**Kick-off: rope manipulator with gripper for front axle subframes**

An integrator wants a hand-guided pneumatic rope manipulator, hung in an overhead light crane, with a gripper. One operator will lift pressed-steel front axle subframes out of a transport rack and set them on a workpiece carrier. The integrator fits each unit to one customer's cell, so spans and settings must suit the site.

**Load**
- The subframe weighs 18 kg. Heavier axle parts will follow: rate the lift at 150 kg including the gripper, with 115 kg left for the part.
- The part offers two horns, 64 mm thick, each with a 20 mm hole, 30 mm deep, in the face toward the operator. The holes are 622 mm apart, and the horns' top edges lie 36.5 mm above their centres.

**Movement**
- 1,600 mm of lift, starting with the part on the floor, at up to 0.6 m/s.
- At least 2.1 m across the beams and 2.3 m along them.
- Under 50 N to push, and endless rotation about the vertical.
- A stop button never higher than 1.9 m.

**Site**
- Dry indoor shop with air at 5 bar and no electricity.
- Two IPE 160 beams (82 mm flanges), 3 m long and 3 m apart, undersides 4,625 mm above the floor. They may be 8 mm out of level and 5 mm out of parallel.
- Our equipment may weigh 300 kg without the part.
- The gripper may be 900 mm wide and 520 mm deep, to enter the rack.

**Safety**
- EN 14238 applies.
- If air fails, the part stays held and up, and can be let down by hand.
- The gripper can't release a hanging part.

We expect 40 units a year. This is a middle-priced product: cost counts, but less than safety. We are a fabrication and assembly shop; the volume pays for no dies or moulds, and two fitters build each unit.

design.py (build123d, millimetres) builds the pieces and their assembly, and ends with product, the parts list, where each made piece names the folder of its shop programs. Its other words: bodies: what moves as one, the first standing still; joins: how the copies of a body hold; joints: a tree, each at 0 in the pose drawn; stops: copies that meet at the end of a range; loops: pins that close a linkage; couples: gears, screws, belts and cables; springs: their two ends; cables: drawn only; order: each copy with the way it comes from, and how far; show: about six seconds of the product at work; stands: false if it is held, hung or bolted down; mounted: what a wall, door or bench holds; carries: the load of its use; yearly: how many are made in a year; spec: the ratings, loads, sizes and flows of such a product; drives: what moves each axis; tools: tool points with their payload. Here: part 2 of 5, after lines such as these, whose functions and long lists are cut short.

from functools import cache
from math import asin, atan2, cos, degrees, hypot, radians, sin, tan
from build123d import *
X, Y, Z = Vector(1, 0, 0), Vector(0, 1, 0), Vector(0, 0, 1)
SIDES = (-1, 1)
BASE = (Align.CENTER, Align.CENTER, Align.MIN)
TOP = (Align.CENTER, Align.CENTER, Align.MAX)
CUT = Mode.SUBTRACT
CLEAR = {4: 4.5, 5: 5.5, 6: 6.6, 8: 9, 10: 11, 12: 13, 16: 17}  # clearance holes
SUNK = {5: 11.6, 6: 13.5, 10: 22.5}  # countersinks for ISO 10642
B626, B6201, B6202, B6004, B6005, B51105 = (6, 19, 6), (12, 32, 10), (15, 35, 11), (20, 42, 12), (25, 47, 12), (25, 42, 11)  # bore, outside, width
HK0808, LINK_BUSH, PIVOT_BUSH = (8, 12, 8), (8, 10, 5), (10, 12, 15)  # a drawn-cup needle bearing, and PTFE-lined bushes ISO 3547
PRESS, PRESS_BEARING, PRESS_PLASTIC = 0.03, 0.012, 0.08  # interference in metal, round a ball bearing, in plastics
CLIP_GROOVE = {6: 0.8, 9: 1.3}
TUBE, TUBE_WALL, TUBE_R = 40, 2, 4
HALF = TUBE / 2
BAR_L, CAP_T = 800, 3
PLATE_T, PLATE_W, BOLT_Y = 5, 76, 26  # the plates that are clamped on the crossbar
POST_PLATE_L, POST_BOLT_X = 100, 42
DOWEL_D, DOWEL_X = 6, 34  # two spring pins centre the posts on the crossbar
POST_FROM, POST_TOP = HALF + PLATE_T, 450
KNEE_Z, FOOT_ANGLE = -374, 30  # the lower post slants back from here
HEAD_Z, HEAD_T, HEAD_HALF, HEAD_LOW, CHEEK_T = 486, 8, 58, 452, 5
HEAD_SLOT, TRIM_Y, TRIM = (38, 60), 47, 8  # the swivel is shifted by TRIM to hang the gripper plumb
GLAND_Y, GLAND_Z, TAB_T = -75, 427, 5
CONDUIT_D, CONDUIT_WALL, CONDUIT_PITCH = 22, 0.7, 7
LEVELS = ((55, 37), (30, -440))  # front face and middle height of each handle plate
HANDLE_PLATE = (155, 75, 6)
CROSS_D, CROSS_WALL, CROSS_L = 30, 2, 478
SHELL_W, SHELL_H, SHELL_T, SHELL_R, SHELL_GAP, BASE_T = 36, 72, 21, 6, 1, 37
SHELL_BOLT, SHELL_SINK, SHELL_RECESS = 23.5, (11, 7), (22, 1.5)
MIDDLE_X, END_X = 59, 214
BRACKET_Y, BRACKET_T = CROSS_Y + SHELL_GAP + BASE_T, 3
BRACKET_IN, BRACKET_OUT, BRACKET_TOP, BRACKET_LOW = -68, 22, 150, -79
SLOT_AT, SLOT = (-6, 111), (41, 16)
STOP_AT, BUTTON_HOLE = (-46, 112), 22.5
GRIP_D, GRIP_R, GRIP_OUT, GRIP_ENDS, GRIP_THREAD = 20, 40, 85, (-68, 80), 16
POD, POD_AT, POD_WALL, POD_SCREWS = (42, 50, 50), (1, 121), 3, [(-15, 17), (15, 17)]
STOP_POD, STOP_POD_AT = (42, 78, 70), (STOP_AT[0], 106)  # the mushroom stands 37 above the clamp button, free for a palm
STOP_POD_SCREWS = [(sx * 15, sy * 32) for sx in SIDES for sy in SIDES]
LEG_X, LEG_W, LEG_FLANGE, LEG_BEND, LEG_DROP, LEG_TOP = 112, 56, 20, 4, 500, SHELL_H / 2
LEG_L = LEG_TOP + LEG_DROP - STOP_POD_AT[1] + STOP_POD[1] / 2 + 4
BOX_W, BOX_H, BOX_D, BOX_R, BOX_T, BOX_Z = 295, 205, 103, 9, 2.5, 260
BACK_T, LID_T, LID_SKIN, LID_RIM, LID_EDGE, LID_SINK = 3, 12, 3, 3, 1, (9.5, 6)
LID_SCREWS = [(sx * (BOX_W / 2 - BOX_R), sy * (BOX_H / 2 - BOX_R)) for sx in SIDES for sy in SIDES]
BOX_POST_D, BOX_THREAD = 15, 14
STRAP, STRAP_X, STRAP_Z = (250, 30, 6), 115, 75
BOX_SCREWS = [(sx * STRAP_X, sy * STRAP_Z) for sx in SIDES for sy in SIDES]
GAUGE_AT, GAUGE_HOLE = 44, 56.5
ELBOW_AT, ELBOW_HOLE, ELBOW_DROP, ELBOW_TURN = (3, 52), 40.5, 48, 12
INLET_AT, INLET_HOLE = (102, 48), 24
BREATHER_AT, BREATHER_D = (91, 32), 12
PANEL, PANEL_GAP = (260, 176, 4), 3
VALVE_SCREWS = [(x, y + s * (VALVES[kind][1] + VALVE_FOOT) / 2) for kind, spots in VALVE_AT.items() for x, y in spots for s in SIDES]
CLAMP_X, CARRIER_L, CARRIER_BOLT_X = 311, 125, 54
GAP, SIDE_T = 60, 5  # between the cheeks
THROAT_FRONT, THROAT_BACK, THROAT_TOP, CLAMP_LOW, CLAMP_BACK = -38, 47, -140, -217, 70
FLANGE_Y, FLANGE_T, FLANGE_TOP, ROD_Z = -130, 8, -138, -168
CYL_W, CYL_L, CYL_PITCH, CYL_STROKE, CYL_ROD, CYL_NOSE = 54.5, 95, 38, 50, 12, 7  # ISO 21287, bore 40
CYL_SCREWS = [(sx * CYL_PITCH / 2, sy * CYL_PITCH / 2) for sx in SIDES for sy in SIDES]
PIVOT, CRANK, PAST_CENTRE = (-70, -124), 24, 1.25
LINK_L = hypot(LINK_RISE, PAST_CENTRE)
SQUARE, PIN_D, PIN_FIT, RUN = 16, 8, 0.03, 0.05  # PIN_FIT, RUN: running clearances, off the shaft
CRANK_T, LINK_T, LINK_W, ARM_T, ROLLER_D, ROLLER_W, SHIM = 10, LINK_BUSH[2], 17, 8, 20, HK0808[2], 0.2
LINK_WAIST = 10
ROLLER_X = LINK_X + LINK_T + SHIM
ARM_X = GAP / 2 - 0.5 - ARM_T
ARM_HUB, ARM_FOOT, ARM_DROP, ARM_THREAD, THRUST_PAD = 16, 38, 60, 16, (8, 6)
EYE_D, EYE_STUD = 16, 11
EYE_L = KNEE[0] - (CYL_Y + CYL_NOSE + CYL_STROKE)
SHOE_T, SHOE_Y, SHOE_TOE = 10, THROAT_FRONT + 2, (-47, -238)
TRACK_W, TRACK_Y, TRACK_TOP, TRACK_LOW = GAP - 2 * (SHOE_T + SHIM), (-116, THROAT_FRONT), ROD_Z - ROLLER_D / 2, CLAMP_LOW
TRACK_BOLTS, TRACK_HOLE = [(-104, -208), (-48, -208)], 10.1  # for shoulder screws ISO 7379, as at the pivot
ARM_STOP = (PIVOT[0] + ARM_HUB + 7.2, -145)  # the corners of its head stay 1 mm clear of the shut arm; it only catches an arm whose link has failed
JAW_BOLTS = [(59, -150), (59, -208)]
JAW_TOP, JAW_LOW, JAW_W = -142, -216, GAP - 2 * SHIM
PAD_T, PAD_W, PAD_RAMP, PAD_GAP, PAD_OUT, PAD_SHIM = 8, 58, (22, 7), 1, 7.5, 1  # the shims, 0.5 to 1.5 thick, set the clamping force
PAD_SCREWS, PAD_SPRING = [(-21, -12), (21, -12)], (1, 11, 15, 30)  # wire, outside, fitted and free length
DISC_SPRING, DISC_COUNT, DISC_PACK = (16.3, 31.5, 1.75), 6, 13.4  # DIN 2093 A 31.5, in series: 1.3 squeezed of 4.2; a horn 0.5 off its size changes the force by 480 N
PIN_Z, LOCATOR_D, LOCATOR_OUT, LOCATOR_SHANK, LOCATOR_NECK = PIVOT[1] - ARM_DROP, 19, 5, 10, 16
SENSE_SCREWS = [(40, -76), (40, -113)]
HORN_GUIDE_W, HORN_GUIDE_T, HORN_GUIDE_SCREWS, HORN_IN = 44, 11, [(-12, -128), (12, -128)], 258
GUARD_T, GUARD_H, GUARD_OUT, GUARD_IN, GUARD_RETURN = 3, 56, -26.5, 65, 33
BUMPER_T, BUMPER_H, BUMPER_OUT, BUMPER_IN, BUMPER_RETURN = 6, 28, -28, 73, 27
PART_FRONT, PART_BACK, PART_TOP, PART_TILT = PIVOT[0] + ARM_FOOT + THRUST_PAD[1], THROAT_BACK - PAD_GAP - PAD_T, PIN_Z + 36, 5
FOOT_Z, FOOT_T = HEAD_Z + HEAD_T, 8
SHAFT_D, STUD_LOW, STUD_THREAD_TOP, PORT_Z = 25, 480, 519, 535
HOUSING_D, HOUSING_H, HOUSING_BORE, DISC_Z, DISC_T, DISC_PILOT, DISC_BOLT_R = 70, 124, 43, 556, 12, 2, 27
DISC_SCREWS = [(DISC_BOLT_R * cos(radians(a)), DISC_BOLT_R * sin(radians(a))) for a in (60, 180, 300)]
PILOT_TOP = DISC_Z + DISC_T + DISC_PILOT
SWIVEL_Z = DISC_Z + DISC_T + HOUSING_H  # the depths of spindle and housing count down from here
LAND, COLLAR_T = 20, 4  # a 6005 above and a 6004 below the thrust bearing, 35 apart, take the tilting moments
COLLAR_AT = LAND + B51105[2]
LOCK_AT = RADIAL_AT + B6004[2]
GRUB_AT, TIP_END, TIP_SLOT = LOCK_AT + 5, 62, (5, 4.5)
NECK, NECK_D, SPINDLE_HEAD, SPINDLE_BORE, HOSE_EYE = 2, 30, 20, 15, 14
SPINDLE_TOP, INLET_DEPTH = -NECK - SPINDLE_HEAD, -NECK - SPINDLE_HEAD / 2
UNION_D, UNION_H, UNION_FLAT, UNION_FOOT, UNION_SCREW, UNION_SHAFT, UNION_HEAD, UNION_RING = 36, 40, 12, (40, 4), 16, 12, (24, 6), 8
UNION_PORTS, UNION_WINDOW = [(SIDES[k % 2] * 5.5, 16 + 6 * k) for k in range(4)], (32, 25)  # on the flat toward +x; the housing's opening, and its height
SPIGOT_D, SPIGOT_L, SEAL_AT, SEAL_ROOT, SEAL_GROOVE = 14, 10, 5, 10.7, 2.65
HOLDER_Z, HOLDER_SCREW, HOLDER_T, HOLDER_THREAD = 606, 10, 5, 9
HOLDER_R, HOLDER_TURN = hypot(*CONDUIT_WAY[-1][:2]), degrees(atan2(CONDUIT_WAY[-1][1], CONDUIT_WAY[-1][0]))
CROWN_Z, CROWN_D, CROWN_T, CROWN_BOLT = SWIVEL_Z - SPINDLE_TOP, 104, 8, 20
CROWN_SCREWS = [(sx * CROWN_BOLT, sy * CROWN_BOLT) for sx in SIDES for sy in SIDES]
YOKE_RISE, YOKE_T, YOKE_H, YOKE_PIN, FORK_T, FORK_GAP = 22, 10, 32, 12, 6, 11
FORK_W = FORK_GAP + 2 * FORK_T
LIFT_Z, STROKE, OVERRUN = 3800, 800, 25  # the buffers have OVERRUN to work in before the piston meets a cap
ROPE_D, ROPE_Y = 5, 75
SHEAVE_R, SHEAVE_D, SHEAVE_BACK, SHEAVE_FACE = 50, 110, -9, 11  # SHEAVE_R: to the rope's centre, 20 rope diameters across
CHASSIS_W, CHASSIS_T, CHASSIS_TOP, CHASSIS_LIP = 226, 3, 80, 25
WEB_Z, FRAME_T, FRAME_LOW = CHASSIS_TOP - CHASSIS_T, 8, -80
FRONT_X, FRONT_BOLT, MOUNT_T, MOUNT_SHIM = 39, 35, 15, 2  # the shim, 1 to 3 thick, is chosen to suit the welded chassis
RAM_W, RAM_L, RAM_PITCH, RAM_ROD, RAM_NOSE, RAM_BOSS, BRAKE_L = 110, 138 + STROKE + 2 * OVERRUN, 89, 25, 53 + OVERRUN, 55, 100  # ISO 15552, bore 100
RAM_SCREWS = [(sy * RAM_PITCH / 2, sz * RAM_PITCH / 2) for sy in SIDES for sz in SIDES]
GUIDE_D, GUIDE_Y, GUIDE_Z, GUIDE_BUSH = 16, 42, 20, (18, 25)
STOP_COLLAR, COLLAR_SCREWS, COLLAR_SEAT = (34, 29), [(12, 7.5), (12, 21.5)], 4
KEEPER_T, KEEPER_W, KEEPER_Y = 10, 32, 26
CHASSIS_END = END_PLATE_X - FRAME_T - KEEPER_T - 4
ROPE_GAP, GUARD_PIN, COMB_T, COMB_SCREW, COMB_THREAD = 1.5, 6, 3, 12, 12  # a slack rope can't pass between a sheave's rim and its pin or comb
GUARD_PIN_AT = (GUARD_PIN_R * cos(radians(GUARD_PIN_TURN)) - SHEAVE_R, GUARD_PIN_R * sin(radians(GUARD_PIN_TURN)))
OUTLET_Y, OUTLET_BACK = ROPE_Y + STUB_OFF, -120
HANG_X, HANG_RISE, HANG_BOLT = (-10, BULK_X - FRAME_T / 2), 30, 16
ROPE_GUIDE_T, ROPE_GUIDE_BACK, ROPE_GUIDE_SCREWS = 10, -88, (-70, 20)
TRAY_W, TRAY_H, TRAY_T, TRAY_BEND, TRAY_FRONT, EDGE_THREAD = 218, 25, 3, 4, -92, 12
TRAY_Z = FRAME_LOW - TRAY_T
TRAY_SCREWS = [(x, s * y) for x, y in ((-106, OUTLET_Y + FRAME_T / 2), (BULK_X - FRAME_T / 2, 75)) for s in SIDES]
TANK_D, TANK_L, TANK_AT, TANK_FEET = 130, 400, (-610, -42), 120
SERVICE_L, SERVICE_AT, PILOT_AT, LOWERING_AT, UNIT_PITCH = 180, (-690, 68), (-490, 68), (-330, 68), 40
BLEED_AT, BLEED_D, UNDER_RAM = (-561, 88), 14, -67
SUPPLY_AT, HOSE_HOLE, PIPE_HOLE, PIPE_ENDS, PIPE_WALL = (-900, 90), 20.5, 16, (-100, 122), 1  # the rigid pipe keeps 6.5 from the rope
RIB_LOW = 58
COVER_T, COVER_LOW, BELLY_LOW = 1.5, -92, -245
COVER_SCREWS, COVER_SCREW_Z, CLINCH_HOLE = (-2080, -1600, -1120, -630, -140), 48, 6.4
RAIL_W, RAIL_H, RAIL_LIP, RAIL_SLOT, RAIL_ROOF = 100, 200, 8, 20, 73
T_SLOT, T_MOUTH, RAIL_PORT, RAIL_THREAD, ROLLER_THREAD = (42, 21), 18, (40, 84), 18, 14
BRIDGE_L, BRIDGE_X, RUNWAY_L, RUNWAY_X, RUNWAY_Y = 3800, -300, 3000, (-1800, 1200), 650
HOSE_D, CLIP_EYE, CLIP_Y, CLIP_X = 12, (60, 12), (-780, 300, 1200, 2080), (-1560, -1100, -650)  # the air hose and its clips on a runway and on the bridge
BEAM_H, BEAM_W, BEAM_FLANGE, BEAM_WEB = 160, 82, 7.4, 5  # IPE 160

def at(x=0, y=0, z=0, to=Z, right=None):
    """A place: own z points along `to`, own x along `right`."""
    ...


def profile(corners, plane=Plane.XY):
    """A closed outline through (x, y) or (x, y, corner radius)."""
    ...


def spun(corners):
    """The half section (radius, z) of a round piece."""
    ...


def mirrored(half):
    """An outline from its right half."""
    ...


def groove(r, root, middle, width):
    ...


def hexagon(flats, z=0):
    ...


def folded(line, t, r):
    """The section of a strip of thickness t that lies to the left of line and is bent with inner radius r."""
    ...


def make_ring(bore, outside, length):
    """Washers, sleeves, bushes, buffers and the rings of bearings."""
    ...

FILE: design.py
def make_rod_brake():
    """Bolted on the cylinder's head; its own front face is z = 0. Air lets it go by the port toward +x, a key by the screw toward -y."""
    with BuildPart() as brake:
        with BuildSketch():
            RectangleRounded(RAM_W, RAM_W, 10)
        extrude(amount=-BRAKE_L)
        Cylinder(RAM_BOSS / 2, 20, align=BASE)
        Hole(RAM_ROD / 2 + RUN)
        with Locations((0, 0, -BRAKE_L)):
            Cylinder(RAM_BOSS / 2, 36, align=BASE, mode=CUT)
        with Locations(*RAM_SCREWS):
            Cylinder(5, 20, align=TOP, mode=CUT)
        with Locations(at(RAM_W / 2, 0, -BRAKE_L / 2, X)):
            Cylinder(5, 10, align=BASE)
        with BuildSketch(at(0, -RAM_W / 2, -BRAKE_L / 2, -Y)):
            RegularPolygon(6.5, 6, major_radius=False)
        extrude(amount=10)
    return brake.part


def make_lift_piston():
    """Origin: the rod's shoulder."""
    face = -RAM_NOSE - BRAKE_L - 51 - STROKE - OVERRUN
    with BuildPart() as piston:
        revolve(spun([(0, face - 36), (50 - RUN, face - 36), (50 - RUN, face), (RAM_ROD / 2, face), (RAM_ROD / 2, 0), (10, 0), (10, 40), (0, 40)]), Axis.Z)
    return piston.part


FALL_PORTS = {"pilot": -30, "sense": -6}  # sense: the cylinder's side of the seat


def make_fall_valve():
    with BuildPart() as valve:
        Cylinder(10.5, 12, align=TOP)
        with Locations((-14, 0, 0)):
            Box(60, 32, 22, align=BASE)
        with Locations(at(-44, 0, 11, -X)):
            Cylinder(9, 14, align=BASE)
        with Locations(*[at(x, 16, 11, Y) for x in FALL_PORTS.values()]):
            Cylinder(4, 10, align=BASE)
    return valve.part


def make_vent_silencer():
    """The port toward +x gives the pressure before its throttle."""
    with BuildPart() as silencer:
        Cylinder(10.5, 10, align=TOP)
        extrude(hexagon(24), 14)
        revolve(spun([(0, 14), (10, 14), (10, 20, 2), (0, 20)]), Axis.Z)
        with Locations(at(0, 0, 8, X)):
            Cylinder(4, 22, align=BASE)
    return silencer.part


@cache
def make_stop_collar():
    """Slit toward +x; the screws go in from +y."""
    outside, length = STOP_COLLAR
    with BuildPart() as collar:
        Cylinder(outside / 2, length, align=BASE)
        chamfer(collar.edges().filter_by(GeomType.CIRCLE), 0.8)
        Hole(GUIDE_D / 2)
        Box(outside, 1.5, length, align=(Align.MIN, Align.CENTER, Align.MIN), mode=CUT)
        with Locations(*[at(x, COLLAR_SEAT, z, Y) for x, z in COLLAR_SCREWS]):
            Cylinder(4.5, outside, align=BASE, mode=CUT)
            Cylinder(CLEAR[5] / 2, COLLAR_SEAT, align=TOP, mode=CUT)
            Cylinder(2.5, outside, align=TOP, mode=CUT)
    return collar.part


def make_pipe_coupling(elbow):
    """Push-in, 12 mm: the pipe ends at z = 0 and comes from -z; the hose leaves along +z, or +x from the elbow."""
    with BuildPart() as coupling:
        revolve(spun([(0, 0), (HOSE_D / 2 - PRESS, 0), (HOSE_D / 2 - PRESS, -13), (10, -13), (10, 20, 2), (0, 20)]), Axis.Z)
        if elbow:
            with Locations(at(0, 0, 10, X)):
                Cylinder(9, 24, align=BASE)
    return coupling.part


@cache
def make_rope_terminal():
    """A swaged M8 stud; the rope leaves at z = 0 toward -z."""
    with BuildPart() as terminal:
        revolve(spun([(ROPE_D / 2, 0), (4, 0), (4, 85), (0, 85), (0, 25), (ROPE_D / 2, 25)]), Axis.Z)
    return terminal.part


def make_reservoir():
    """Hangs by its two feet from z = 0."""
    r, half = TANK_D / 2, TANK_L / 2
    axis = Axis((0, 0, -r - 10), X)
    with BuildPart() as tank:
        revolve(profile([(-half - 14, 0), (-half - 14, 10), (-half, 10), (-half, r, 40), (half, r, 40), (half, 10), (half + 14, 10), (half + 14, 0)], Plane.XZ.shift_origin(axis.position)), axis)
        with GridLocations(2 * TANK_FEET, 0, 2, 1):
            Box(30, 50, 20, align=TOP)
            Cylinder(4, 14, align=TOP, mode=CUT)
    return tank.part


def make_service_unit():
    """Filter regulator, check valve, branch block and dump valve, hanging from z = 0; its drain reaches through the cover."""
    with BuildPart() as unit:
        Box(SERVICE_L, 54, 54, align=TOP)
        chamfer(unit.edges().filter_by(Axis.X), 4)
        revolve(spun([(0, -50), (22, -50), (22, -145, 14), (5, -145), (5, BELLY_LOW - TRAY_Z - 10), (0, BELLY_LOW - TRAY_Z - 10)]), Axis.Z)
        with Locations((-56, 0, -54), (72, 0, -54)):
            Cylinder(15, 26, align=TOP)
        with Locations((72, 0, -80)):
            Box(6, 40, 16, align=TOP)
        with Locations(at(72, 10, -89, X)):
            Cylinder(4, 10, mode=CUT)  # for a padlock
        with Locations(at(0, 0, -27, X)):
            Cylinder(9, SERVICE_L + 28)
        with GridLocations(UNIT_PITCH, 0, 2, 1):
            Cylinder(3, 12, align=TOP, mode=CUT)
    return unit.part


def make_pilot_regulator():
    with BuildPart() as unit:
        Box(64, 54, 54, align=TOP)
        chamfer(unit.edges().filter_by(Axis.X), 4)
        revolve(spun([(0, -50), (30, -50), (30, -72, 3), (12, -84), (5, -84), (5, -96), (0, -96)]), Axis.Z)
        with Locations(at(0, 0, -27, X)):
            Cylinder(9, 92)
        with GridLocations(UNIT_PITCH, 0, 2, 1):
            Cylinder(3, 12, align=TOP, mode=CUT)
    return unit.part


def make_lowering_valve():
    """Hangs from z = 0, with its pilot port and its exhaust throttle below."""
    with BuildPart() as unit:
        Box(64, 44, 54, align=TOP)
        chamfer(unit.edges().filter_by(Axis.X), 3)
        with Locations((16, 0, -54)):
            Cylinder(5, 12, align=TOP)
        with Locations((-14, 0, -54)):
            Cylinder(10, 30, align=TOP)
        with Locations(at(0, 0, -27, X)):
            Cylinder(9, 92)
        with GridLocations(UNIT_PITCH, 0, 2, 1):
            Cylinder(3, 12, align=TOP, mode=CUT)
    return unit.part


def make_bleed_valve():
    """Sits on the tray at z = 0, with its knob below and its port toward -y."""
    with BuildPart() as valve:
        extrude(hexagon(19), 20)
        revolve(spun([(0, 0), (BLEED_D / 2, 0), (BLEED_D / 2, -12), (3, -12), (3, -70), (5.5, -70), (5.5, -90, 1.5), (0, -90)]), Axis.Z)
        with Locations(at(0, 0, 10, -Y)):
            Cylinder(4, 20, align=BASE)
    return valve.part


@cache
def make_beam():
    """The site's steelwork."""
    w, t = BEAM_W / 2, BEAM_WEB / 2
    with BuildPart() as beam:
        extrude(profile(mirrored([(w, 0), (w, BEAM_FLANGE), (t, BEAM_FLANGE, 9), (t, BEAM_H - BEAM_FLANGE, 9), (w, BEAM_H - BEAM_FLANGE), (w, BEAM_H)])), RUNWAY_L / 2, both=True)
    return beam.part


@cache
def make_hose_clip():
    """Its hammer head sits in the T-slot of a rail whose top is y = 0."""
    (x, y), neck = CLIP_EYE, (T_MOUTH + PRESS_PLASTIC) / 2
    with BuildPart() as clip:
        with BuildSketch():
            add(profile(mirrored([(15, -RAIL_LIP - 4), (15, -RAIL_LIP), (neck, -RAIL_LIP), (neck, 0), (15, 0), (15, 5)])))
            Rectangle(x, 5, align=Align.MIN)
            with Locations((x, y)):
                Circle(HOSE_D / 2 + 4)
                Circle(HOSE_D / 2, mode=CUT)
        extrude(amount=7, both=True)
    return clip.part


@cache
def make_claw():
    """Girder clamp M10: the heel stands on z = 0, the nose toward -x lies on the flange."""
    with BuildPart() as claw:
        extrude(profile([(-26, BEAM_FLANGE), (8, BEAM_FLANGE), (8, 0), (16, 0), (16, 20, 4), (-12, 20), (-26, 12, 2)], Plane.XZ), 14, both=True)
        Hole(CLEAR[10] / 2)
    return claw.part


# ======== Gripper frame

def make_square_tube(length, start=0, end=0):
    """From z = 0 to length on its axis; the ends are mitred about y."""
    with BuildPart() as tube:
        with BuildSketch(Plane.XY.offset(-TUBE)):
            RectangleRounded(TUBE, TUBE, TUBE_R)
            RectangleRounded(TUBE - 2 * TUBE_WALL, TUBE - 2 * TUBE_WALL, TUBE_R - TUBE_WALL, mode=CUT)
        extrude(amount=length + 2 * TUBE)
        split(bisect_by=Plane((0, 0, 0), z_dir=(-sin(radians(start)), 0, cos(radians(start)))))
        split(bisect_by=Plane((0, 0, length), z_dir=(sin(radians(end)), 0, -cos(radians(end)))))
    return tube.part


VENT = 12  # lets the air out of a tube that is welded shut
FOOT_L = LEVELS[1][0] / sin(radians(FOOT_ANGLE))
TUBES = {"crossbar": (BAR_L, 0, 0), "upper_post": (POST_TOP - POST_FROM, 0, 0), "lower_post": (-KNEE_Z - POST_FROM, 0, -FOOT_ANGLE / 2),
         "post_foot": (FOOT_L, FOOT_ANGLE / 2, FOOT_ANGLE - 90), "post_stub": (LEVELS[0][0] - HALF, 0, 0)}  # length, mitres


def make_crossbar():
    with BuildPart() as bar:
        add(make_square_tube(*TUBES["crossbar"]))
        with Locations(*[at(0, 0, BAR_L / 2 + s * DOWEL_X, Y) for s in SIDES]):
            Hole(DOWEL_D / 2)
    return bar.part


def make_upper_post():
    return make_square_tube(*TUBES["upper_post"])


def make_lower_post():
    return make_square_tube(*TUBES["lower_post"])


def make_post_foot():
    return make_square_tube(*TUBES["post_foot"])


def make_post_stub():
    return make_square_tube(*TUBES["post_stub"])


def make_bar_plate(length, bolt_x, post=False):
    with BuildPart() as plate:
        with BuildSketch():
            RectangleRounded(length, PLATE_W, 6)
        extrude(amount=PLATE_T)
        with GridLocations(2 * bolt_x, 2 * BOLT_Y, 2, 2):
            Hole(CLEAR[6] / 2)
        if post:
            Hole(VENT / 2)
            with GridLocations(2 * DOWEL_X, 0, 2, 1):
                Hole(DOWEL_D / 2)
    return plate.part


@cache
def make_post_plate():
    return make_bar_plate(POST_PLATE_L, POST_BOLT_X, post=True)


@cache
def make_carrier_plate():
    return make_bar_plate(CARRIER_L, CARRIER_BOLT_X)


@cache
def make_carrier_cap():
    return make_bar_plate(CARRIER_L, CARRIER_BOLT_X)


@cache
def make_handle_plate():
    with BuildPart() as plate:
        with BuildSketch():
            RectangleRounded(*HANDLE_PLATE[:2], 6)
        extrude(amount=HANDLE_PLATE[2])
        with GridLocations(2 * MIDDLE_X, 2 * SHELL_BOLT, 2, 2):
            Hole(CLEAR[6] / 2)
        Hole(VENT / 2)
    return plate.part


@cache
def make_box_strap():
    with BuildPart() as strap:
        with BuildSketch():
            RectangleRounded(*STRAP[:2], 5)
        extrude(amount=STRAP[2])
        with GridLocations(2 * STRAP_X, 0, 2, 1):
            Hole(3)
    return strap.part


@cache
def make_head_cheek():
    """Own y = 0 is the head plate's underside."""
    low = HEAD_LOW - HEAD_Z
    with BuildPart() as cheek:
        extrude(profile(mirrored([(HEAD_HALF, 0), (HEAD_HALF, low, 4), (14, low - 38, 8)])), CHEEK_T)
        extrude(profile(mirrored([(36, -7, 3), (0, -31, 5)])), CHEEK_T, mode=CUT)
    return cheek.part


def make_head_plate():
    with BuildPart() as plate:
        extrude(profile([(0, -104, 18), (56, 0, 40), (0, 104, 18), (-56, 0, 40)]), HEAD_T)
        with BuildSketch():
            RectangleRounded(*HEAD_SLOT, 8)  # holds the lower nut by its flats
            with GridLocations(0, 2 * TRIM_Y + 6, 1, 2):
                SlotCenterToCenter(TRIM + 6, CLEAR[8], 90)
        extrude(amount=HEAD_T, mode=CUT)
    return plate.part


def make_head_strip():
    with BuildPart() as strip:
        Box(TUBE, HEAD_HALF - HALF, CHEEK_T, align=BASE)
    return strip.part


def make_gland_tab():
    """Origin: the gland's axis."""
    with BuildPart() as tab:
        extrude(profile([(-HALF - GLAND_Y, -10), (-HALF - GLAND_Y, HEAD_LOW - GLAND_Z), (-20, HEAD_LOW - GLAND_Z, 18), (-20, -20, 18), (10, -20, 18)]), TAB_T)
        Hole(12.75)
    return tab.part


# ======== Handles

@cache
def make_cross_tube():
    with BuildPart() as tube:
        Cylinder(CROSS_D / 2, CROSS_L)
        Hole(CROSS_D / 2 - CROSS_WALL)
    return tube.part


def shell_outline():
    with BuildSketch() as outline:
        RectangleRounded(SHELL_W, SHELL_H, SHELL_R)
    return outline.sketch


@cache
def make_tube_shell():
    with BuildPart() as shell:
        extrude(shell_outline(), SHELL_T)
        with Locations(at(0, 0, -SHELL_GAP, X)):
            Cylinder(CROSS_D / 2, SHELL_W, mode=CUT)
        with Locations((0, 0, SHELL_T)):
            Hole(SHELL_RECESS[0] / 2, SHELL_RECESS[1])
            with GridLocations(0, 2 * SHELL_BOLT, 1, 2):
                CounterBoreHole(CLEAR[6] / 2, SHELL_SINK[0] / 2, SHELL_SINK[1])
    return shell.part


@cache
def make_tube_base():
    with BuildPart() as base:
        extrude(shell_outline(), BASE_T)
        with Locations(at(0, 0, -SHELL_GAP, X)):
            Cylinder(CROSS_D / 2, SHELL_W, mode=CUT)
        with GridLocations(0, 2 * SHELL_BOLT, 1, 2):
            Hole(3)
    return base.part


def make_bracket(taper_from, eye, stop):
    """Own x points outward from the tube clamp. The bracket with the stop has a pointed eye."""
    with BuildPart() as bracket:
        extrude(profile([(BRACKET_OUT, BRACKET_LOW, 6), (BRACKET_OUT, BRACKET_TOP, 6), (BRACKET_IN, BRACKET_TOP, 6), (BRACKET_IN, taper_from, 20), (-21, BRACKET_LOW, 8)]), BRACKET_T)
        with BuildSketch():
            with Locations(SLOT_AT):
                SlotOverall(*SLOT)
            with Locations(eye[:2]):
                Circle(eye[2] / 2)
                if stop:
                    RegularPolygon(eye[2] / 2 + 3, 4)
            with GridLocations(0, 2 * SHELL_BOLT, 1, 2):
                Circle(CLEAR[6] / 2)
            with Locations(*[(0, y) for y in GRIP_ENDS]):
                Circle(CLEAR[6] / 2)
            with Locations(*[(POD_AT[0] + x, POD_AT[1] + y) for x, y in POD_SCREWS]):
                Circle(2)
            if stop:
                with Locations(STOP_AT):
                    Circle(BUTTON_HOLE / 2)
                with Locations(*[(STOP_POD_AT[0] + x, STOP_POD_AT[1] + y) for x, y in STOP_POD_SCREWS]):
                    Circle(2)
        extrude(amount=BRACKET_T, mode=CUT)
    return bracket.part


def make_upper_left_bracket():
    return make_bracket(32, (-47, 32, 24), False)


def make_lower_left_bracket():
    return make_bracket(-22, (-47, 32, 24), False)


@cache
def make_right_bracket():
    return make_bracket(32, (-47, 45, 28), True)


@cache
def make_handle():
    low, high = GRIP_ENDS
    with BuildPart() as handle:
        with BuildLine() as way:
            FilletPolyline((0, low, 0), (0, low, GRIP_OUT), (0, high, GRIP_OUT), (0, high, 0), radius=GRIP_R)
        with BuildSketch():
            with Locations((0, low)):
                Circle(GRIP_D / 2)
        sweep(path=way.line)
        with Locations((0, low), (0, high)):
            Cylinder(3, GRIP_THREAD, align=BASE, mode=CUT)
    return handle.part


def make_pod(size, middle, screws, button):
    """Open toward the bracket, and notched over the slot's grommet; middle and button are places on the bracket."""
    w, h, deep = size
    with BuildPart() as pod:
        for wall, mode in ((0, Mode.ADD), (POD_WALL, CUT)):
            with BuildSketch():
                RectangleRounded(w - 2 * wall, h - 2 * wall, 6 - wall)
            with BuildSketch(Plane.XY.offset(deep - wall)):
                RectangleRounded(w - 4 - 2 * wall, h - 8 - 2 * wall, 10 - wall)
            loft(mode=mode)
        with Locations(*screws):
            Cylinder(4.5, 14, align=BASE)
            Cylinder(1.4, 13, align=BASE, mode=CUT)
        with Locations((0, SLOT_AT[1] - middle[1])):
            Box(w, SLOT[1] + 7, 2.5, align=BASE, mode=CUT)
        with Locations((0, button[1] - middle[1])):
            Hole(BUTTON_HOLE / 2)
    return pod.part


@cache
def make_button_pod():
    return make_pod(POD, POD_AT, POD_SCREWS, POD_AT)


@cache
def make_stop_pod():
    return make_pod(STOP_POD, STOP_POD_AT, STOP_POD_SCREWS, STOP_AT)


def make_stop_leg():
    """Own z points down the leg, own y toward the part."""
    line = [(-LEG_W / 2, LEG_FLANGE), (-LEG_W / 2, 0), (LEG_W / 2, 0), (LEG_W / 2, LEG_FLANGE)]
    button, pod = LEG_TOP + LEG_DROP - STOP_AT[1], LEG_TOP + LEG_DROP - STOP_POD_AT[1]
    holes = [(0, button, BUTTON_HOLE)] + [(0, LEG_TOP + s * SHELL_BOLT, CLEAR[6]) for s in SIDES] + [(x, pod + z, 4) for x, z in STOP_POD_SCREWS]
    with BuildPart() as leg:
        extrude(profile(folded(line, BRACKET_T, LEG_BEND)), LEG_L)
        for x, z, d in holes:
            with Locations(at(x, 0, z, Y)):
                Hole(d / 2)
    return leg.part


# ======== Control box

def box_outline(inset=0):
    with BuildSketch() as outline:
        RectangleRounded(BOX_W - 2 * inset, BOX_H - 2 * inset, BOX_R - inset)
    return outline.sketch


def make_box_body():
    """Bought, with its holes cut to order."""
    with BuildPart() as body:
        extrude(box_outline(), BOX_D)
        extrude(Pos(0, 0, BACK_T) * box_outline(BOX_T), BOX_D, mode=CUT)
        with Locations(*[(x, y, BOX_D) for x, y in LID_SCREWS]):
            Cylinder(BOX_POST_D / 2, BOX_D, align=TOP)
            Cylinder(2.5, BOX_THREAD, align=TOP, mode=CUT)
        with Locations(*BOX_SCREWS):
            Hole(CLEAR[6] / 2)
        for place, d in ((at(BOX_W / 2, 0, GAUGE_AT, X), GAUGE_HOLE), (at(ELBOW_AT[0], -BOX_H / 2, ELBOW_AT[1], -Y), ELBOW_HOLE), (at(INLET_AT[0], BOX_H / 2, INLET_AT[1], Y), INLET_HOLE),
                         (at(BREATHER_AT[0], -BOX_H / 2, BREATHER_AT[1], -Y), BREATHER_D + 0.5)):
            with Locations(place):
                Hole(d / 2, 2 * BOX_T)
    return body.part


def lid_pocket():
    w, h, boss = BOX_W / 2 - LID_RIM, BOX_H / 2 - LID_RIM, 2 * BOX_R
    return profile(mirrored([(w - boss, -h, 9), (w - boss, boss - h, 6), (w, boss - h, 9), (w, h - boss, 9), (w - boss, h - boss, 6), (w - boss, h, 9)]))


def make_box_lid():
    with BuildPart() as lid:
        extrude(box_outline(), LID_T)
        chamfer(lid.faces().sort_by(Axis.Z)[-1].edges(), LID_EDGE)
        extrude(lid_pocket(), LID_T - LID_SKIN, mode=CUT)
        with Locations(*[(x, y, LID_T) for x, y in LID_SCREWS]):
            CounterBoreHole(CLEAR[5] / 2, LID_SINK[0] / 2, LID_SINK[1])
    return lid.part


def make_valve_plate():
    with BuildPart() as plate:
        with BuildSketch():
            RectangleRounded(*PANEL[:2], 8)
        extrude(amount=PANEL[2])
        with Locations(*BOX_SCREWS):
            Hole(CLEAR[6] / 2)
        with Locations(*VALVE_SCREWS):
            Hole(2)
    return plate.part


# ======== Toggle clamp

@cache
def make_clamp_cheek():
    with BuildPart() as cheek:
        extrude(profile([(-PLATE_W / 2, -POST_FROM), (PLATE_W / 2, -POST_FROM), (CLAMP_BACK, -72, 20), (CLAMP_BACK, CLAMP_LOW, 4), (THROAT_BACK, CLAMP_LOW, 4), (THROAT_BACK, THROAT_TOP, 4),
                         (THROAT_FRONT, THROAT_TOP, 4), (THROAT_FRONT, CLAMP_LOW, 4), (FLANGE_Y, CLAMP_LOW), (FLANGE_Y, FLANGE_TOP), (-112, FLANGE_TOP, 4)]), SIDE_T)
        extrude(profile([(-24, -42, 4), (5, -42, 4), (5, -116, 4), (-54, -116, 4)]), SIDE_T, mode=CUT)
        with Locations(PIVOT, *TRACK_BOLTS):
            Hole(TRACK_HOLE / 2)
        with Locations(*HORN_GUIDE_SCREWS):
            Hole(2.5)
        with Locations(*JAW_BOLTS, ARM_STOP):
            Hole(CLEAR[6] / 2)
        with Locations(*SENSE_SCREWS):
            Hole(CLEAR[4] / 2)
    return cheek.part


@cache
def make_cylinder_flange():
    """Origin: the cylinder's axis."""
    with BuildPart() as flange:
        extrude(profile(mirrored([(GAP / 2 + SIDE_T, CLAMP_LOW - ROD_Z, 2), (GAP / 2 + SIDE_T, FLANGE_TOP - ROD_Z, 2)])), FLANGE_T)
        Hole(10)
        with Locations(*CYL_SCREWS):
            Hole(CLEAR[6] / 2)
    return flange.part


SHAFT_HALF = GAP / 2 - SHIM
SHAFT_LEAD = [(SQUARE / 2 - 0.5, SHAFT_HALF), (SQUARE / 2 + 3.5, SHAFT_HALF - 2)]  # a cone over flats and corners leads it into the square holes


@cache
def make_pivot_shaft():
    """A square hub that turns on a shoulder screw, so crank and arms are threaded on it on the bench."""
    with BuildPart() as shaft:
        revolve(spun([(0, -SHAFT_HALF), *[(r, -z) for r, z in SHAFT_LEAD], *SHAFT_LEAD[::-1], (0, SHAFT_HALF)]), Axis.Z)
        Box(SQUARE, SQUARE, GAP, mode=Mode.INTERSECT)
        Hole(PIVOT_BUSH[1] / 2)
    return shaft.part


@cache
def make_crank():
    with BuildPart() as crank:
        with BuildSketch():
            Circle(ARM_HUB)
            with Locations((CRANK / 2, 0)):
                SlotCenterToCenter(CRANK, 17)
            Rectangle(SQUARE + RUN, SQUARE + RUN, mode=CUT)
        extrude(amount=CRANK_T)
        with Locations((CRANK, 0)):
            Hole(PIN_D / 2)
    return crank.part


@cache
def make_toggle_link():
    with BuildPart() as link:
        with BuildSketch() as outline:
            with Locations((0, 0), (LINK_L, 0)):
                Circle(LINK_W / 2)
            Rectangle(LINK_L, LINK_WAIST, align=(Align.MIN, Align.CENTER))
            fillet(outline.vertices().filter_by(lambda v: abs(v.Y) > 1), 6)
        extrude(amount=LINK_T)
        with Locations((0, 0), (LINK_L, 0)):
            Hole(LINK_BUSH[1] / 2)
    return link.part


@cache
def make_clamp_arm():
    """Origin: the pivot."""
    with BuildPart() as arm:
        extrude(profile([(ARM_HUB, ARM_HUB, ARM_HUB - 1), (-ARM_HUB, ARM_HUB, ARM_HUB - 1), (-ARM_HUB, -20, 20), (ARM_FOOT - ARM_THREAD, -55, 2), (ARM_FOOT - ARM_THREAD, -ARM_DROP - 6, 2),
                         (ARM_FOOT, -ARM_DROP - 6, 2), (ARM_FOOT, -50, 6), (ARM_HUB, -28, 10)]), ARM_T)
        Box(SQUARE + RUN, SQUARE + RUN, ARM_T, align=BASE, mode=CUT)
        with Locations(at(ARM_FOOT, -ARM_DROP, ARM_T / 2, X)):
            Cylinder(2.5, ARM_THREAD, align=TOP, mode=CUT)
    return arm.part


SHAFT_SPACER = (23, 28, ARM_X - CRANK_T / 2)


@cache
def make_shaft_spacer():
    return make_ring(*SHAFT_SPACER)


@cache
def make_lead_in_shoe():
    """Centres the track between the cheeks. Its toe leads the horn into the throat, and its heel keeps it off the steel; the thrust pad swings over its hollow."""
    (front, _), (toe_y, toe_z), top = TRACK_Y, SHOE_TOE, TRACK_BOLTS[0][1] + 10
    with BuildPart() as shoe:
        extrude(profile([(front + 2, top, 3), (SHOE_Y, top, 2), (SHOE_Y, CLAMP_LOW + 2, 10), (toe_y, toe_z, 3), (toe_y - 12, toe_z, 3), (toe_y - 22, CLAMP_LOW, 6), (front + 2, CLAMP_LOW, 3)]), SHOE_T)
        with Locations(PIVOT):
            Hole(hypot(ARM_FOOT + THRUST_PAD[1], ARM_DROP + THRUST_PAD[0] / 2) + 1)
        with Locations(*TRACK_BOLTS):
            Hole(TRACK_HOLE / 2)
    return shoe.part


@cache
def make_horn_guide():
    """On the inner cheek; own x points toward the post. Its flared finger centres the gripper on the horns, and its shoulder rests on them with the pins level with the holes."""
    side, rest = CLAMP_X - GAP / 2 - SIDE_T - HORN_IN, PART_TOP + 0.5
    with BuildPart() as guide:
        extrude(profile([(0, -120, 1), (HORN_GUIDE_T, -120, 2), (HORN_GUIDE_T, -137, 2), (side + 8, -137, 5), (side + 8, rest - 14, 10), (side + 15, rest - 35, 2), (side + 10, rest - 37, 2), (side, rest - 14, 10),
                         (side, rest, 3), (-SIDE_T, rest, 1), (-SIDE_T, THROAT_TOP), (0, THROAT_TOP)]), HORN_GUIDE_W / 2, both=True)
        with Locations(*[at(0, z, y, X) for y, z in HORN_GUIDE_SCREWS]):
            Hole(CLEAR[5] / 2)
    return guide.part


def pin_outline(half):
    """A toggle pin with a clip groove beyond each side of its grip."""
    r, w = (PIN_D - PIN_FIT) / 2, CLIP_GROOVE[6]
    end = [(r, half), (3, half), (3, half + w), (r, half + w), (r, half + w + 1.2), (r - 0.4, half + w + 1.6), (0, half + w + 1.6)]
    return [(x, -z) for x, z in reversed(end)] + end


CRANK_GRIP, KNEE_GRIP = ROLLER_X, ROLLER_X + ROLLER_W + SHIM


@cache
def make_crank_pin():
    with BuildPart() as pin:
        revolve(spun(pin_outline(CRANK_GRIP)), Axis.Z)
    return pin.part


@cache
def make_knee_pin():
    with BuildPart() as pin:
        revolve(spun(pin_outline(KNEE_GRIP)), Axis.Z)
    return pin.part


@cache
def make_toggle_roller():
    return make_ring(HK0808[1], ROLLER_D, ROLLER_W)


EYE_TIP, EYE_COLLAR = 9, 6
EYE_OUTLINE = [(0, -EYE_L - EYE_STUD), (3.2, -EYE_L - EYE_STUD), (4, -EYE_L - EYE_STUD + 0.8), (4, -EYE_L - 2.5), (3.1, -EYE_L - 2.5), (3.1, -EYE_L), (EYE_D / 2, -EYE_L), (EYE_D / 2, EYE_TIP - 2), (EYE_D / 2 - 2, EYE_TIP), (0, EYE_TIP)]


@cache
def make_rod_eye():
    """Its pin lies along x at the origin."""
    with BuildPart() as eye:
        revolve(spun(EYE_OUTLINE), Axis.Z)
        with Locations(*[(s * (CRANK_T + EYE_D) / 2, 0, EYE_COLLAR - EYE_L) for s in SIDES]):
            Box(EYE_D, EYE_D, EYE_L + EYE_TIP, align=BASE, mode=CUT)
        with Locations(at(to=X)):
            Hole(PIN_D / 2)
    return eye.part


TRACK_WAIST = TRACK_TOP - 14


def track_outline(top=TRACK_TOP):
    (front, back), waist = TRACK_Y, TRACK_WAIST
    return profile([(front, top), (back, top), (back, TRACK_LOW, 3), (TRACK_BOLTS[1][0] - 10, TRACK_LOW, 3), (TRACK_BOLTS[1][0] - 10, waist, 8),
                    (TRACK_BOLTS[0][0] + 10, waist, 8), (TRACK_BOLTS[0][0] + 10, TRACK_LOW, 3), (front, TRACK_LOW, 3)])


@cache
def make_roller_track():
    with BuildPart() as track:
        extrude(track_outline(), TRACK_W)
        with Locations(*TRACK_BOLTS):
            Hole(TRACK_HOLE / 2)
    return track.part


JAW_T = CLAMP_BACK - THROAT_BACK
PAD_BACK = JAW_T + PAD_GAP  # heights in the jaw count forward from the block's back
PACK_FLOOR, PACK_POCKET = PAD_BACK - DISC_PACK - 2 * PAD_SHIM, DISC_SPRING[1] + 1
SPRING_FLOOR, SPRING_POCKET = PAD_BACK - PAD_SPRING[2], PAD_SPRING[1] + 0.5
PAD_SLEEVE, SLEEVE_HOLE = (5.3, 8, PAD_BACK + PAD_OUT), 8.2
PAD_LOW = JAW_LOW - PIN_Z - PAD_RAMP[0]


def jaw_outline(width, r, low=JAW_LOW - PIN_Z):
    """Origin: the locating pin."""
    return profile(mirrored([(width / 2, low, r), (width / 2, JAW_TOP - PIN_Z, r)]))


@cache
def make_jaw_block():
    """Own z points forward from the block's back."""
    with BuildPart() as block:
        extrude(jaw_outline(JAW_W, 2), JAW_T)
        with Locations((0, 0, JAW_T)):
            CounterBoreHole(LOCATOR_SHANK / 2, PACK_POCKET / 2, JAW_T - PACK_FLOOR)
            with Locations(*PAD_SCREWS):
                CounterBoreHole(SLEEVE_HOLE / 2, SPRING_POCKET / 2, JAW_T - SPRING_FLOOR)
        with Locations(*[at(0, z - PIN_Z, CLAMP_BACK - y, X) for y, z in JAW_BOLTS]):
            Hole(CLEAR[6] / 2)
    return block.part


@cache
def make_jaw_shim():
    """One at each end of the disc springs."""
    return make_ring(LOCATOR_D + 0.5, PACK_POCKET - 0.5, PAD_SHIM)


def pad_blank():
    with BuildPart() as pad:
        extrude(jaw_outline(PAD_W, 4, PAD_LOW), PAD_T)
        Hole(LOCATOR_D / 2 + 0.25)
        with Locations(*PAD_SCREWS):
            Hole(CLEAR[5] / 2)
    return pad.part


@cache
def make_jaw_pad():
    with BuildPart() as pad:
        add(pad_blank())
        extrude(profile([(PAD_LOW, PAD_T - PAD_RAMP[1]), (PAD_LOW + PAD_RAMP[0], PAD_T), (PAD_LOW, PAD_T)], Plane.YZ), PAD_W, both=True, mode=CUT)
        with Locations(*[(x, y, PAD_T) for x, y in PAD_SCREWS]):
            CounterSinkHole(CLEAR[5] / 2, SUNK[5] / 2, counter_sink_angle=90)
    return pad.part


@cache
def make_pad_sleeve():
    return make_ring(*PAD_SLEEVE)


@cache
def make_pad_spring():
    wire, outside, fitted, _ = PAD_SPRING
    return make_ring(outside - 2 * wire, outside, fitted)


LOCATOR_FIT, LOCATOR_HEAD, LOCATOR_FACE = 2 - PACK_FLOOR, DISC_PACK + PAD_SHIM, PAD_BACK + PAD_T - PACK_FLOOR
LOCATOR_END = LOCATOR_FIT - 16
LOCATOR_OUTLINE = [(0, LOCATOR_END), (3.2, LOCATOR_END), (4, LOCATOR_END + 0.8), (4, LOCATOR_FIT - 2.5), (3.1, LOCATOR_FIT - 2.5), (3.1, LOCATOR_FIT), (LOCATOR_SHANK / 2 - 0.01, LOCATOR_FIT), (LOCATOR_SHANK / 2 - 0.01, 0),
                   (LOCATOR_NECK / 2, 0), (LOCATOR_NECK / 2, LOCATOR_HEAD), (LOCATOR_D / 2, LOCATOR_HEAD), (LOCATOR_D / 2, LOCATOR_FACE + LOCATOR_OUT), (LOCATOR_D / 2 - 3, LOCATOR_FACE + LOCATOR_OUT + 2), (0, LOCATOR_FACE + LOCATOR_OUT + 2)]


@cache
def make_locating_pin():
    """Its shoulder at z = 0 bears on the pocket's floor, and its head keeps the disc springs preloaded while the clamp is open."""
    with BuildPart() as pin:
        revolve(spun(LOCATOR_OUTLINE), Axis.Z)
    return pin.part


GUARD_LINE = [(GUARD_IN, -GUARD_RETURN), (GUARD_IN, GUARD_T), (GUARD_OUT, GUARD_T)]


@cache
def make_cylinder_guard():
    """Origin: the middle of the cylinder's cap; own x points toward the post, own y forward."""
    with BuildPart() as guard:
        extrude(profile(folded(GUARD_LINE, GUARD_T, GUARD_T)), GUARD_H / 2, both=True)
        with Locations(*[at(x, 0, z, Y) for x, z in CYL_SCREWS]):
            Hole(CLEAR[6] / 2)
    return guard.part


def bumper_outline():
    front = GUARD_T + BUMPER_T
    return profile([(BUMPER_OUT, GUARD_T), (GUARD_IN, GUARD_T, 5.5), (GUARD_IN, -BUMPER_RETURN), (BUMPER_IN, -BUMPER_RETURN), (BUMPER_IN, front, 2), (BUMPER_OUT, front)])


@cache
def make_bumper():
    with BuildPart() as bumper:
        extrude(bumper_outline(), BUMPER_H / 2, both=True)
        with Locations(*[at(s * CYL_PITCH / 2, GUARD_T + BUMPER_T, 0, Y) for s in SIDES]):
            CounterSinkHole(CLEAR[6] / 2, SUNK[6] / 2, counter_sink_angle=90)
    return bumper.part

# ======== Swivel and yoke

def make_swivel_foot():
    with BuildPart() as foot:
        extrude(profile(mirrored([(12, -TRIM_Y - 12, 10), (16, -34, 6), (37, -32, 7), (37, 32, 7), (16, 34, 6), (12, TRIM_Y + 12, 10)])), FOOT_T)
        Hole(12.25)
        with GridLocations(0, 2 * TRIM_Y, 1, 2):
            Hole(CLEAR[8] / 2)
    return foot.part


# Five tubes go down the hollow spindle into the rotary union. The supply goes on through the stud; the four signals leave by the housing's window.
SHAFT_R, SWIVEL_SEAT, UPPER_SEAT, PILOT_R = (SHAFT_D - 0.02) / 2, (B6004[1] - PRESS_BEARING) / 2, (B6005[1] - PRESS_BEARING) / 2, HOUSING_BORE / 2 - 0.04
AIR_BORE, PORT_D, PORT_SEAT, PORT_FACE, DISC_THREAD, UNION_THREAD = 6, 10, 10, 17, 16, 7  # the port is M10 x 1; its fitting seals on a spot face, ISO 9974
SOCKET_LOW = PILOT_TOP - SPIGOT_L - 1
STUD_OUTSIDE = [(11, STUD_LOW), (12, STUD_LOW + 1), *groove(12, 10.9, STUD_THREAD_TOP - 1.5, 3)[:3], (SHAFT_D / 2, STUD_THREAD_TOP), (SHAFT_D / 2, DISC_Z - 1), (SHAFT_D / 2 + 1, DISC_Z),
                (HOUSING_D / 2 - 1, DISC_Z), (HOUSING_D / 2, DISC_Z + 1), (HOUSING_D / 2, DISC_Z + DISC_T), (PILOT_R, DISC_Z + DISC_T), (PILOT_R, PILOT_TOP - 0.5), (PILOT_R - 0.5, PILOT_TOP)]
STUD_SOCKET = [(SPIGOT_D / 2 + 0.6, PILOT_TOP), (SPIGOT_D / 2, PILOT_TOP - 1.5), (SPIGOT_D / 2, SOCKET_LOW)]


def make_swivel_stud():
    """In the gripper's heights; M24 x 1.5 below."""
    with BuildPart() as stud:
        revolve(spun([(0, STUD_LOW), *STUD_OUTSIDE, *STUD_SOCKET, (AIR_BORE / 2, SOCKET_LOW), (AIR_BORE / 2, PORT_Z), (0, PORT_Z)]), Axis.Z)
        with Locations(at(0, PORT_SEAT, PORT_Z, Y)):
            Hole(PORT_D / 2)
            Cylinder(PORT_FACE / 2, SHAFT_D, align=BASE, mode=CUT)
        with Locations(*[at(x, y, DISC_Z, -Z) for x, y in DISC_SCREWS]):
            CounterSinkHole(CLEAR[6] / 2, SUNK[6] / 2, counter_sink_angle=90)
        with Locations(*[(s * UNION_SCREW, 0, PILOT_TOP) for s in SIDES]):
            Cylinder(2, UNION_THREAD, align=TOP, mode=CUT)
    return stud.part


SPINDLE_OUTLINE = [(HOUSING_D / 2 - 1, SPINDLE_TOP), (HOUSING_D / 2, SPINDLE_TOP + 1), (HOUSING_D / 2, -NECK - 1), (HOUSING_D / 2 - 1, -NECK), (NECK_D / 2, -NECK), (NECK_D / 2, -SHIM), (SHAFT_R, -SHIM),
                   (SHAFT_R, COLLAR_AT - 1), (SHAFT_R - 0.6, COLLAR_AT), (10, COLLAR_AT), *groove(10, 9.2, LOCK_AT, 2), (10, TIP_END - 0.8), (9.2, TIP_END)]
SPINDLE_CUP = [(16, SPINDLE_TOP), (16, INLET_DEPTH), (SPINDLE_BORE / 2, NECK)]  # room for the tubes to bend in


def make_swivel_spindle():
    """Own z points down; M20 x 1 for the nut."""
    with BuildPart() as spindle:
        revolve(spun([*SPINDLE_CUP[::-1], *SPINDLE_OUTLINE, (SPINDLE_BORE / 2, TIP_END)]), Axis.Z)
        with Locations(at(0, 0, INLET_DEPTH, Y)):
            Hole(HOSE_EYE / 2)
        with Locations((0, 0, TIP_END)):
            Box(SHAFT_D, *TIP_SLOT, align=TOP, mode=CUT)
        with Locations(*CROWN_SCREWS):
            Hole(3)
    return spindle.part


WEB_BORE, GRUB_HOLE, WINDOW_DEPTH = 28, 6, SWIVEL_Z - PILOT_TOP - UNION_WINDOW[1]
HOUSING_RIM = [(HOUSING_D / 2 - 1, 0), (HOUSING_D / 2, 1)]
UPPER_BORE = [(UPPER_SEAT + 0.5, 0), (UPPER_SEAT, 0.5), (UPPER_SEAT, B6005[2]), (UPPER_SEAT - 3, B6005[2]), (UPPER_SEAT - 3, B6005[2] + 1), (WEB_BORE / 2, B6005[2] + 1)]
LOWER_BORE = [(HOUSING_BORE / 2 + 0.5, HOUSING_H), (HOUSING_BORE / 2, HOUSING_H - 0.5), (HOUSING_BORE / 2, LOCK_AT + 2), (SWIVEL_SEAT, LOCK_AT + 0.5), (SWIVEL_SEAT, LAND), (WEB_BORE / 2, LAND)]
HOUSING_SCREWS = [(-x, y) for x, y in DISC_SCREWS]
HOLDER_WAY, HOLDER_DEPTHS = (-X).rotate(Axis.Z, -HOLDER_TURN), [SWIVEL_Z - HOLDER_Z + s * HOLDER_SCREW for s in SIDES]


def on_housing(way, depth):
    """A place on the housing's side, facing out."""
    return at(*(way * HOUSING_D / 2 + Z * depth), way, Z)


def make_swivel_housing():
    """Own z points down. A key reaches the nut's grub screw through the small hole."""
    with BuildPart() as housing:
        revolve(spun([*HOUSING_RIM, (HOUSING_D / 2, HOUSING_H), *LOWER_BORE, *UPPER_BORE[::-1]]), Axis.Z)
        with Locations(*[(x, y, HOUSING_H) for x, y in HOUSING_SCREWS]):
            Cylinder(3, DISC_THREAD, align=TOP, mode=CUT)
        for way, depth, d in ((-X, WINDOW_DEPTH, UNION_WINDOW[0]), (X, GRUB_AT, GRUB_HOLE)):
            with Locations(on_housing(way, depth)):
                Cylinder(d / 2, HOUSING_D / 2, align=TOP, mode=CUT)
        with Locations(*[on_housing(HOLDER_WAY, depth) for depth in HOLDER_DEPTHS]):
            Cylinder(2, HOLDER_THREAD, align=TOP, mode=CUT)
    return housing.part


def make_conduit_holder():
    """Origin: on the swivel's axis. Its eye steadies the conduit's upper end."""
    with BuildPart() as holder:
        with BuildSketch():
            Rectangle(HOLDER_R, 12, align=(Align.MIN, Align.CENTER))
            with Locations((HOLDER_R, 0)):
                Circle(CONDUIT_D / 2 + 5)
        extrude(amount=4, both=True)
        Box(HOUSING_D / 2 + HOLDER_T, 16, 2 * HOLDER_SCREW + 12, align=(Align.MIN, Align.CENTER, Align.CENTER))
        Hole(HOUSING_D / 2)
        with Locations((HOLDER_R, 0)):
            Hole(CONDUIT_D / 2 + 0.5)
        with Locations(*[at(0, 0, s * HOLDER_SCREW, X) for s in SIDES]):
            Hole(CLEAR[4] / 2)
    return holder.part


COLLAR_OUTLINE = [(10.05, 0), (19, 0), (19, COLLAR_T - 1), (13, COLLAR_T - 1), (13, COLLAR_T), (10.05, COLLAR_T)]


def make_thrust_collar():
    with BuildPart() as collar:
        revolve(spun(COLLAR_OUTLINE), Axis.Z)
    return collar.part


def make_swivel_flange():
    with BuildPart() as flange:
        Cylinder(CROWN_D / 2, CROWN_T, align=BASE)
        with Locations(*CROWN_SCREWS):
            Hole(CLEAR[6] / 2)
    return flange.part


@cache
def make_yoke_lug():
    """Origin: the pin."""
    with BuildPart() as lug:
        extrude(profile(mirrored([(40, -YOKE_RISE), (40, 5 - YOKE_RISE), (0, 23, 16)])), FORK_T)
        Hole(YOKE_PIN / 2)
    return lug.part


def make_yoke():
    with BuildPart() as yoke:
        with BuildSketch():
            SlotCenterToCenter(2 * ROPE_Y, YOKE_H)
        extrude(amount=YOKE_T)
        with GridLocations(ROPE_Y, 0, 3, 1):
            Hole(YOKE_PIN / 2)
    return yoke.part


YOKE_PIN_R, YOKE_GRIP = (YOKE_PIN - 0.08) / 2, FORK_W + 0.8
YOKE_PIN_OUTLINE = [(0, -3), (8, -3), (9, -2), (9, 0), (YOKE_PIN_R, 0), *groove(YOKE_PIN_R, 4.5, YOKE_GRIP + CLIP_GROOVE[9] / 2, CLIP_GROOVE[9]), (YOKE_PIN_R, YOKE_GRIP + 3.5), (YOKE_PIN_R - 0.5, YOKE_GRIP + 4), (0, YOKE_GRIP + 4)]


@cache
def make_yoke_pin():
    with BuildPart() as pin:
        revolve(spun(YOKE_PIN_OUTLINE), Axis.Z)
    return pin.part



CHASSIS_LINE = [(CHASSIS_W / 2, CHASSIS_LIP), (CHASSIS_W / 2, CHASSIS_TOP), (-CHASSIS_W / 2, CHASSIS_TOP), (-CHASSIS_W / 2, CHASSIS_LIP)]


def make_lift_chassis():
    """Own z runs along the cylinder."""
    with BuildPart() as chassis:
        extrude(profile(folded(CHASSIS_LINE, CHASSIS_T, CHASSIS_T), Plane.XY.offset(CHASSIS_END)), FRONT_X - CHASSIS_END)
        with Locations(*[at(0, COVER_SCREW_Z, x, X) for x in COVER_SCREWS]):
            Hole(CLINCH_HOLE / 2)
        with Locations(at(SUPPLY_AT[1], CHASSIS_TOP, SUPPLY_AT[0], Y)):
            Hole(HOSE_HOLE / 2, 2 * CHASSIS_T)
    return chassis.part


def make_front_plate():
    with BuildPart() as plate:
        extrude(profile(mirrored([(CHASSIS_W / 2 + COVER_T, COVER_LOW, 4), (CHASSIS_W / 2 + COVER_T, CHASSIS_TOP, 6)])), FRAME_T)
        with GridLocations(0, 2 * FRONT_BOLT, 1, 2):
            Hole(CLEAR[10] / 2)
    return plate.part


@cache
def make_outlet_cheek():
    with BuildPart() as cheek:
        extrude(profile([(FRONT_X, FRAME_LOW), (FRONT_X, WEB_Z), (OUTLET_BACK, WEB_Z), (OUTLET_BACK, FRAME_LOW, 3)]), FRAME_T)
        with Locations((-SHEAVE_R, 0)):
            Hole(CLEAR[12] / 2)
        with Locations(GUARD_PIN_AT):
            Hole(GUARD_PIN / 2)
        with Locations(*[at(x, FRAME_LOW, FRAME_T / 2, Y) for x in (*ROPE_GUIDE_SCREWS, TRAY_SCREWS[0][0])]):
            Cylinder(2, EDGE_THREAD, align=BASE, mode=CUT)
    return cheek.part


def make_lug_rib():
    with BuildPart() as rib:
        extrude(profile(mirrored([(OUTLET_Y, RIB_LOW), (OUTLET_Y, WEB_Z)])), FRAME_T)
    return rib.part


def cross_plate(low, narrow):
    w = CHASSIS_W / 2 - CHASSIS_T
    return profile(mirrored([(narrow, low, 3), (w, CHASSIS_LIP), (w, WEB_Z - 5), (w - 5, WEB_Z)]))


def make_bulkhead():
    notch = RAM_BOSS / 2 + 0.5
    with BuildPart() as plate:
        extrude(cross_plate(FRAME_LOW, 96), FRAME_T)
        with BuildSketch():
            with Locations((0, FRAME_LOW / 2)):
                SlotCenterToCenter(-FRAME_LOW, 2 * notch, 90)
            for spots, d in ((RAM_SCREWS, CLEAR[10]), ([(s * GUIDE_Y, GUIDE_Z) for s in SIDES], GUIDE_D + 0.3), ([(s * ROPE_Y, SHEAVE_R) for s in SIDES], 14), ([(s * ROPE_Y, -SHEAVE_R) for s in SIDES], CLEAR[8])):
                with Locations(*spots):
                    Circle(d / 2)
        extrude(amount=FRAME_T, mode=CUT)
        with Locations(*[at(y, FRAME_LOW, FRAME_T / 2, Y) for _, y in TRAY_SCREWS[2:]]):
            Cylinder(2, EDGE_THREAD, align=BASE, mode=CUT)
    return plate.part


def make_end_plate():
    with BuildPart() as plate:
        extrude(cross_plate(0, 70), FRAME_T)
        with Locations((0, GUIDE_Z)):
            with GridLocations(2 * GUIDE_Y, 0, 2, 1):
                Hole(GUIDE_D / 2 + 0.15)
            with GridLocations(2 * KEEPER_Y, 0, 2, 1):
                Hole(3)
    return plate.part


def make_rod_keeper():
    """Takes the thrust of the guide rods when the collars are set forward."""
    with BuildPart() as keeper:
        with BuildSketch():
            SlotCenterToCenter(2 * GUIDE_Y, KEEPER_W)
        extrude(amount=KEEPER_T)
        with GridLocations(2 * KEEPER_Y, 0, 2, 1):
            Hole(CLEAR[6] / 2)
    return keeper.part


@cache
def make_hanging_lug():
    """Origin: the bolt."""
    with BuildPart() as lug:
        extrude(profile(mirrored([(40, -HANG_RISE), (40, 6 - HANG_RISE), (18, 22, 16)])), FRAME_T)
        Hole(CLEAR[HANG_BOLT] / 2)
    return lug.part
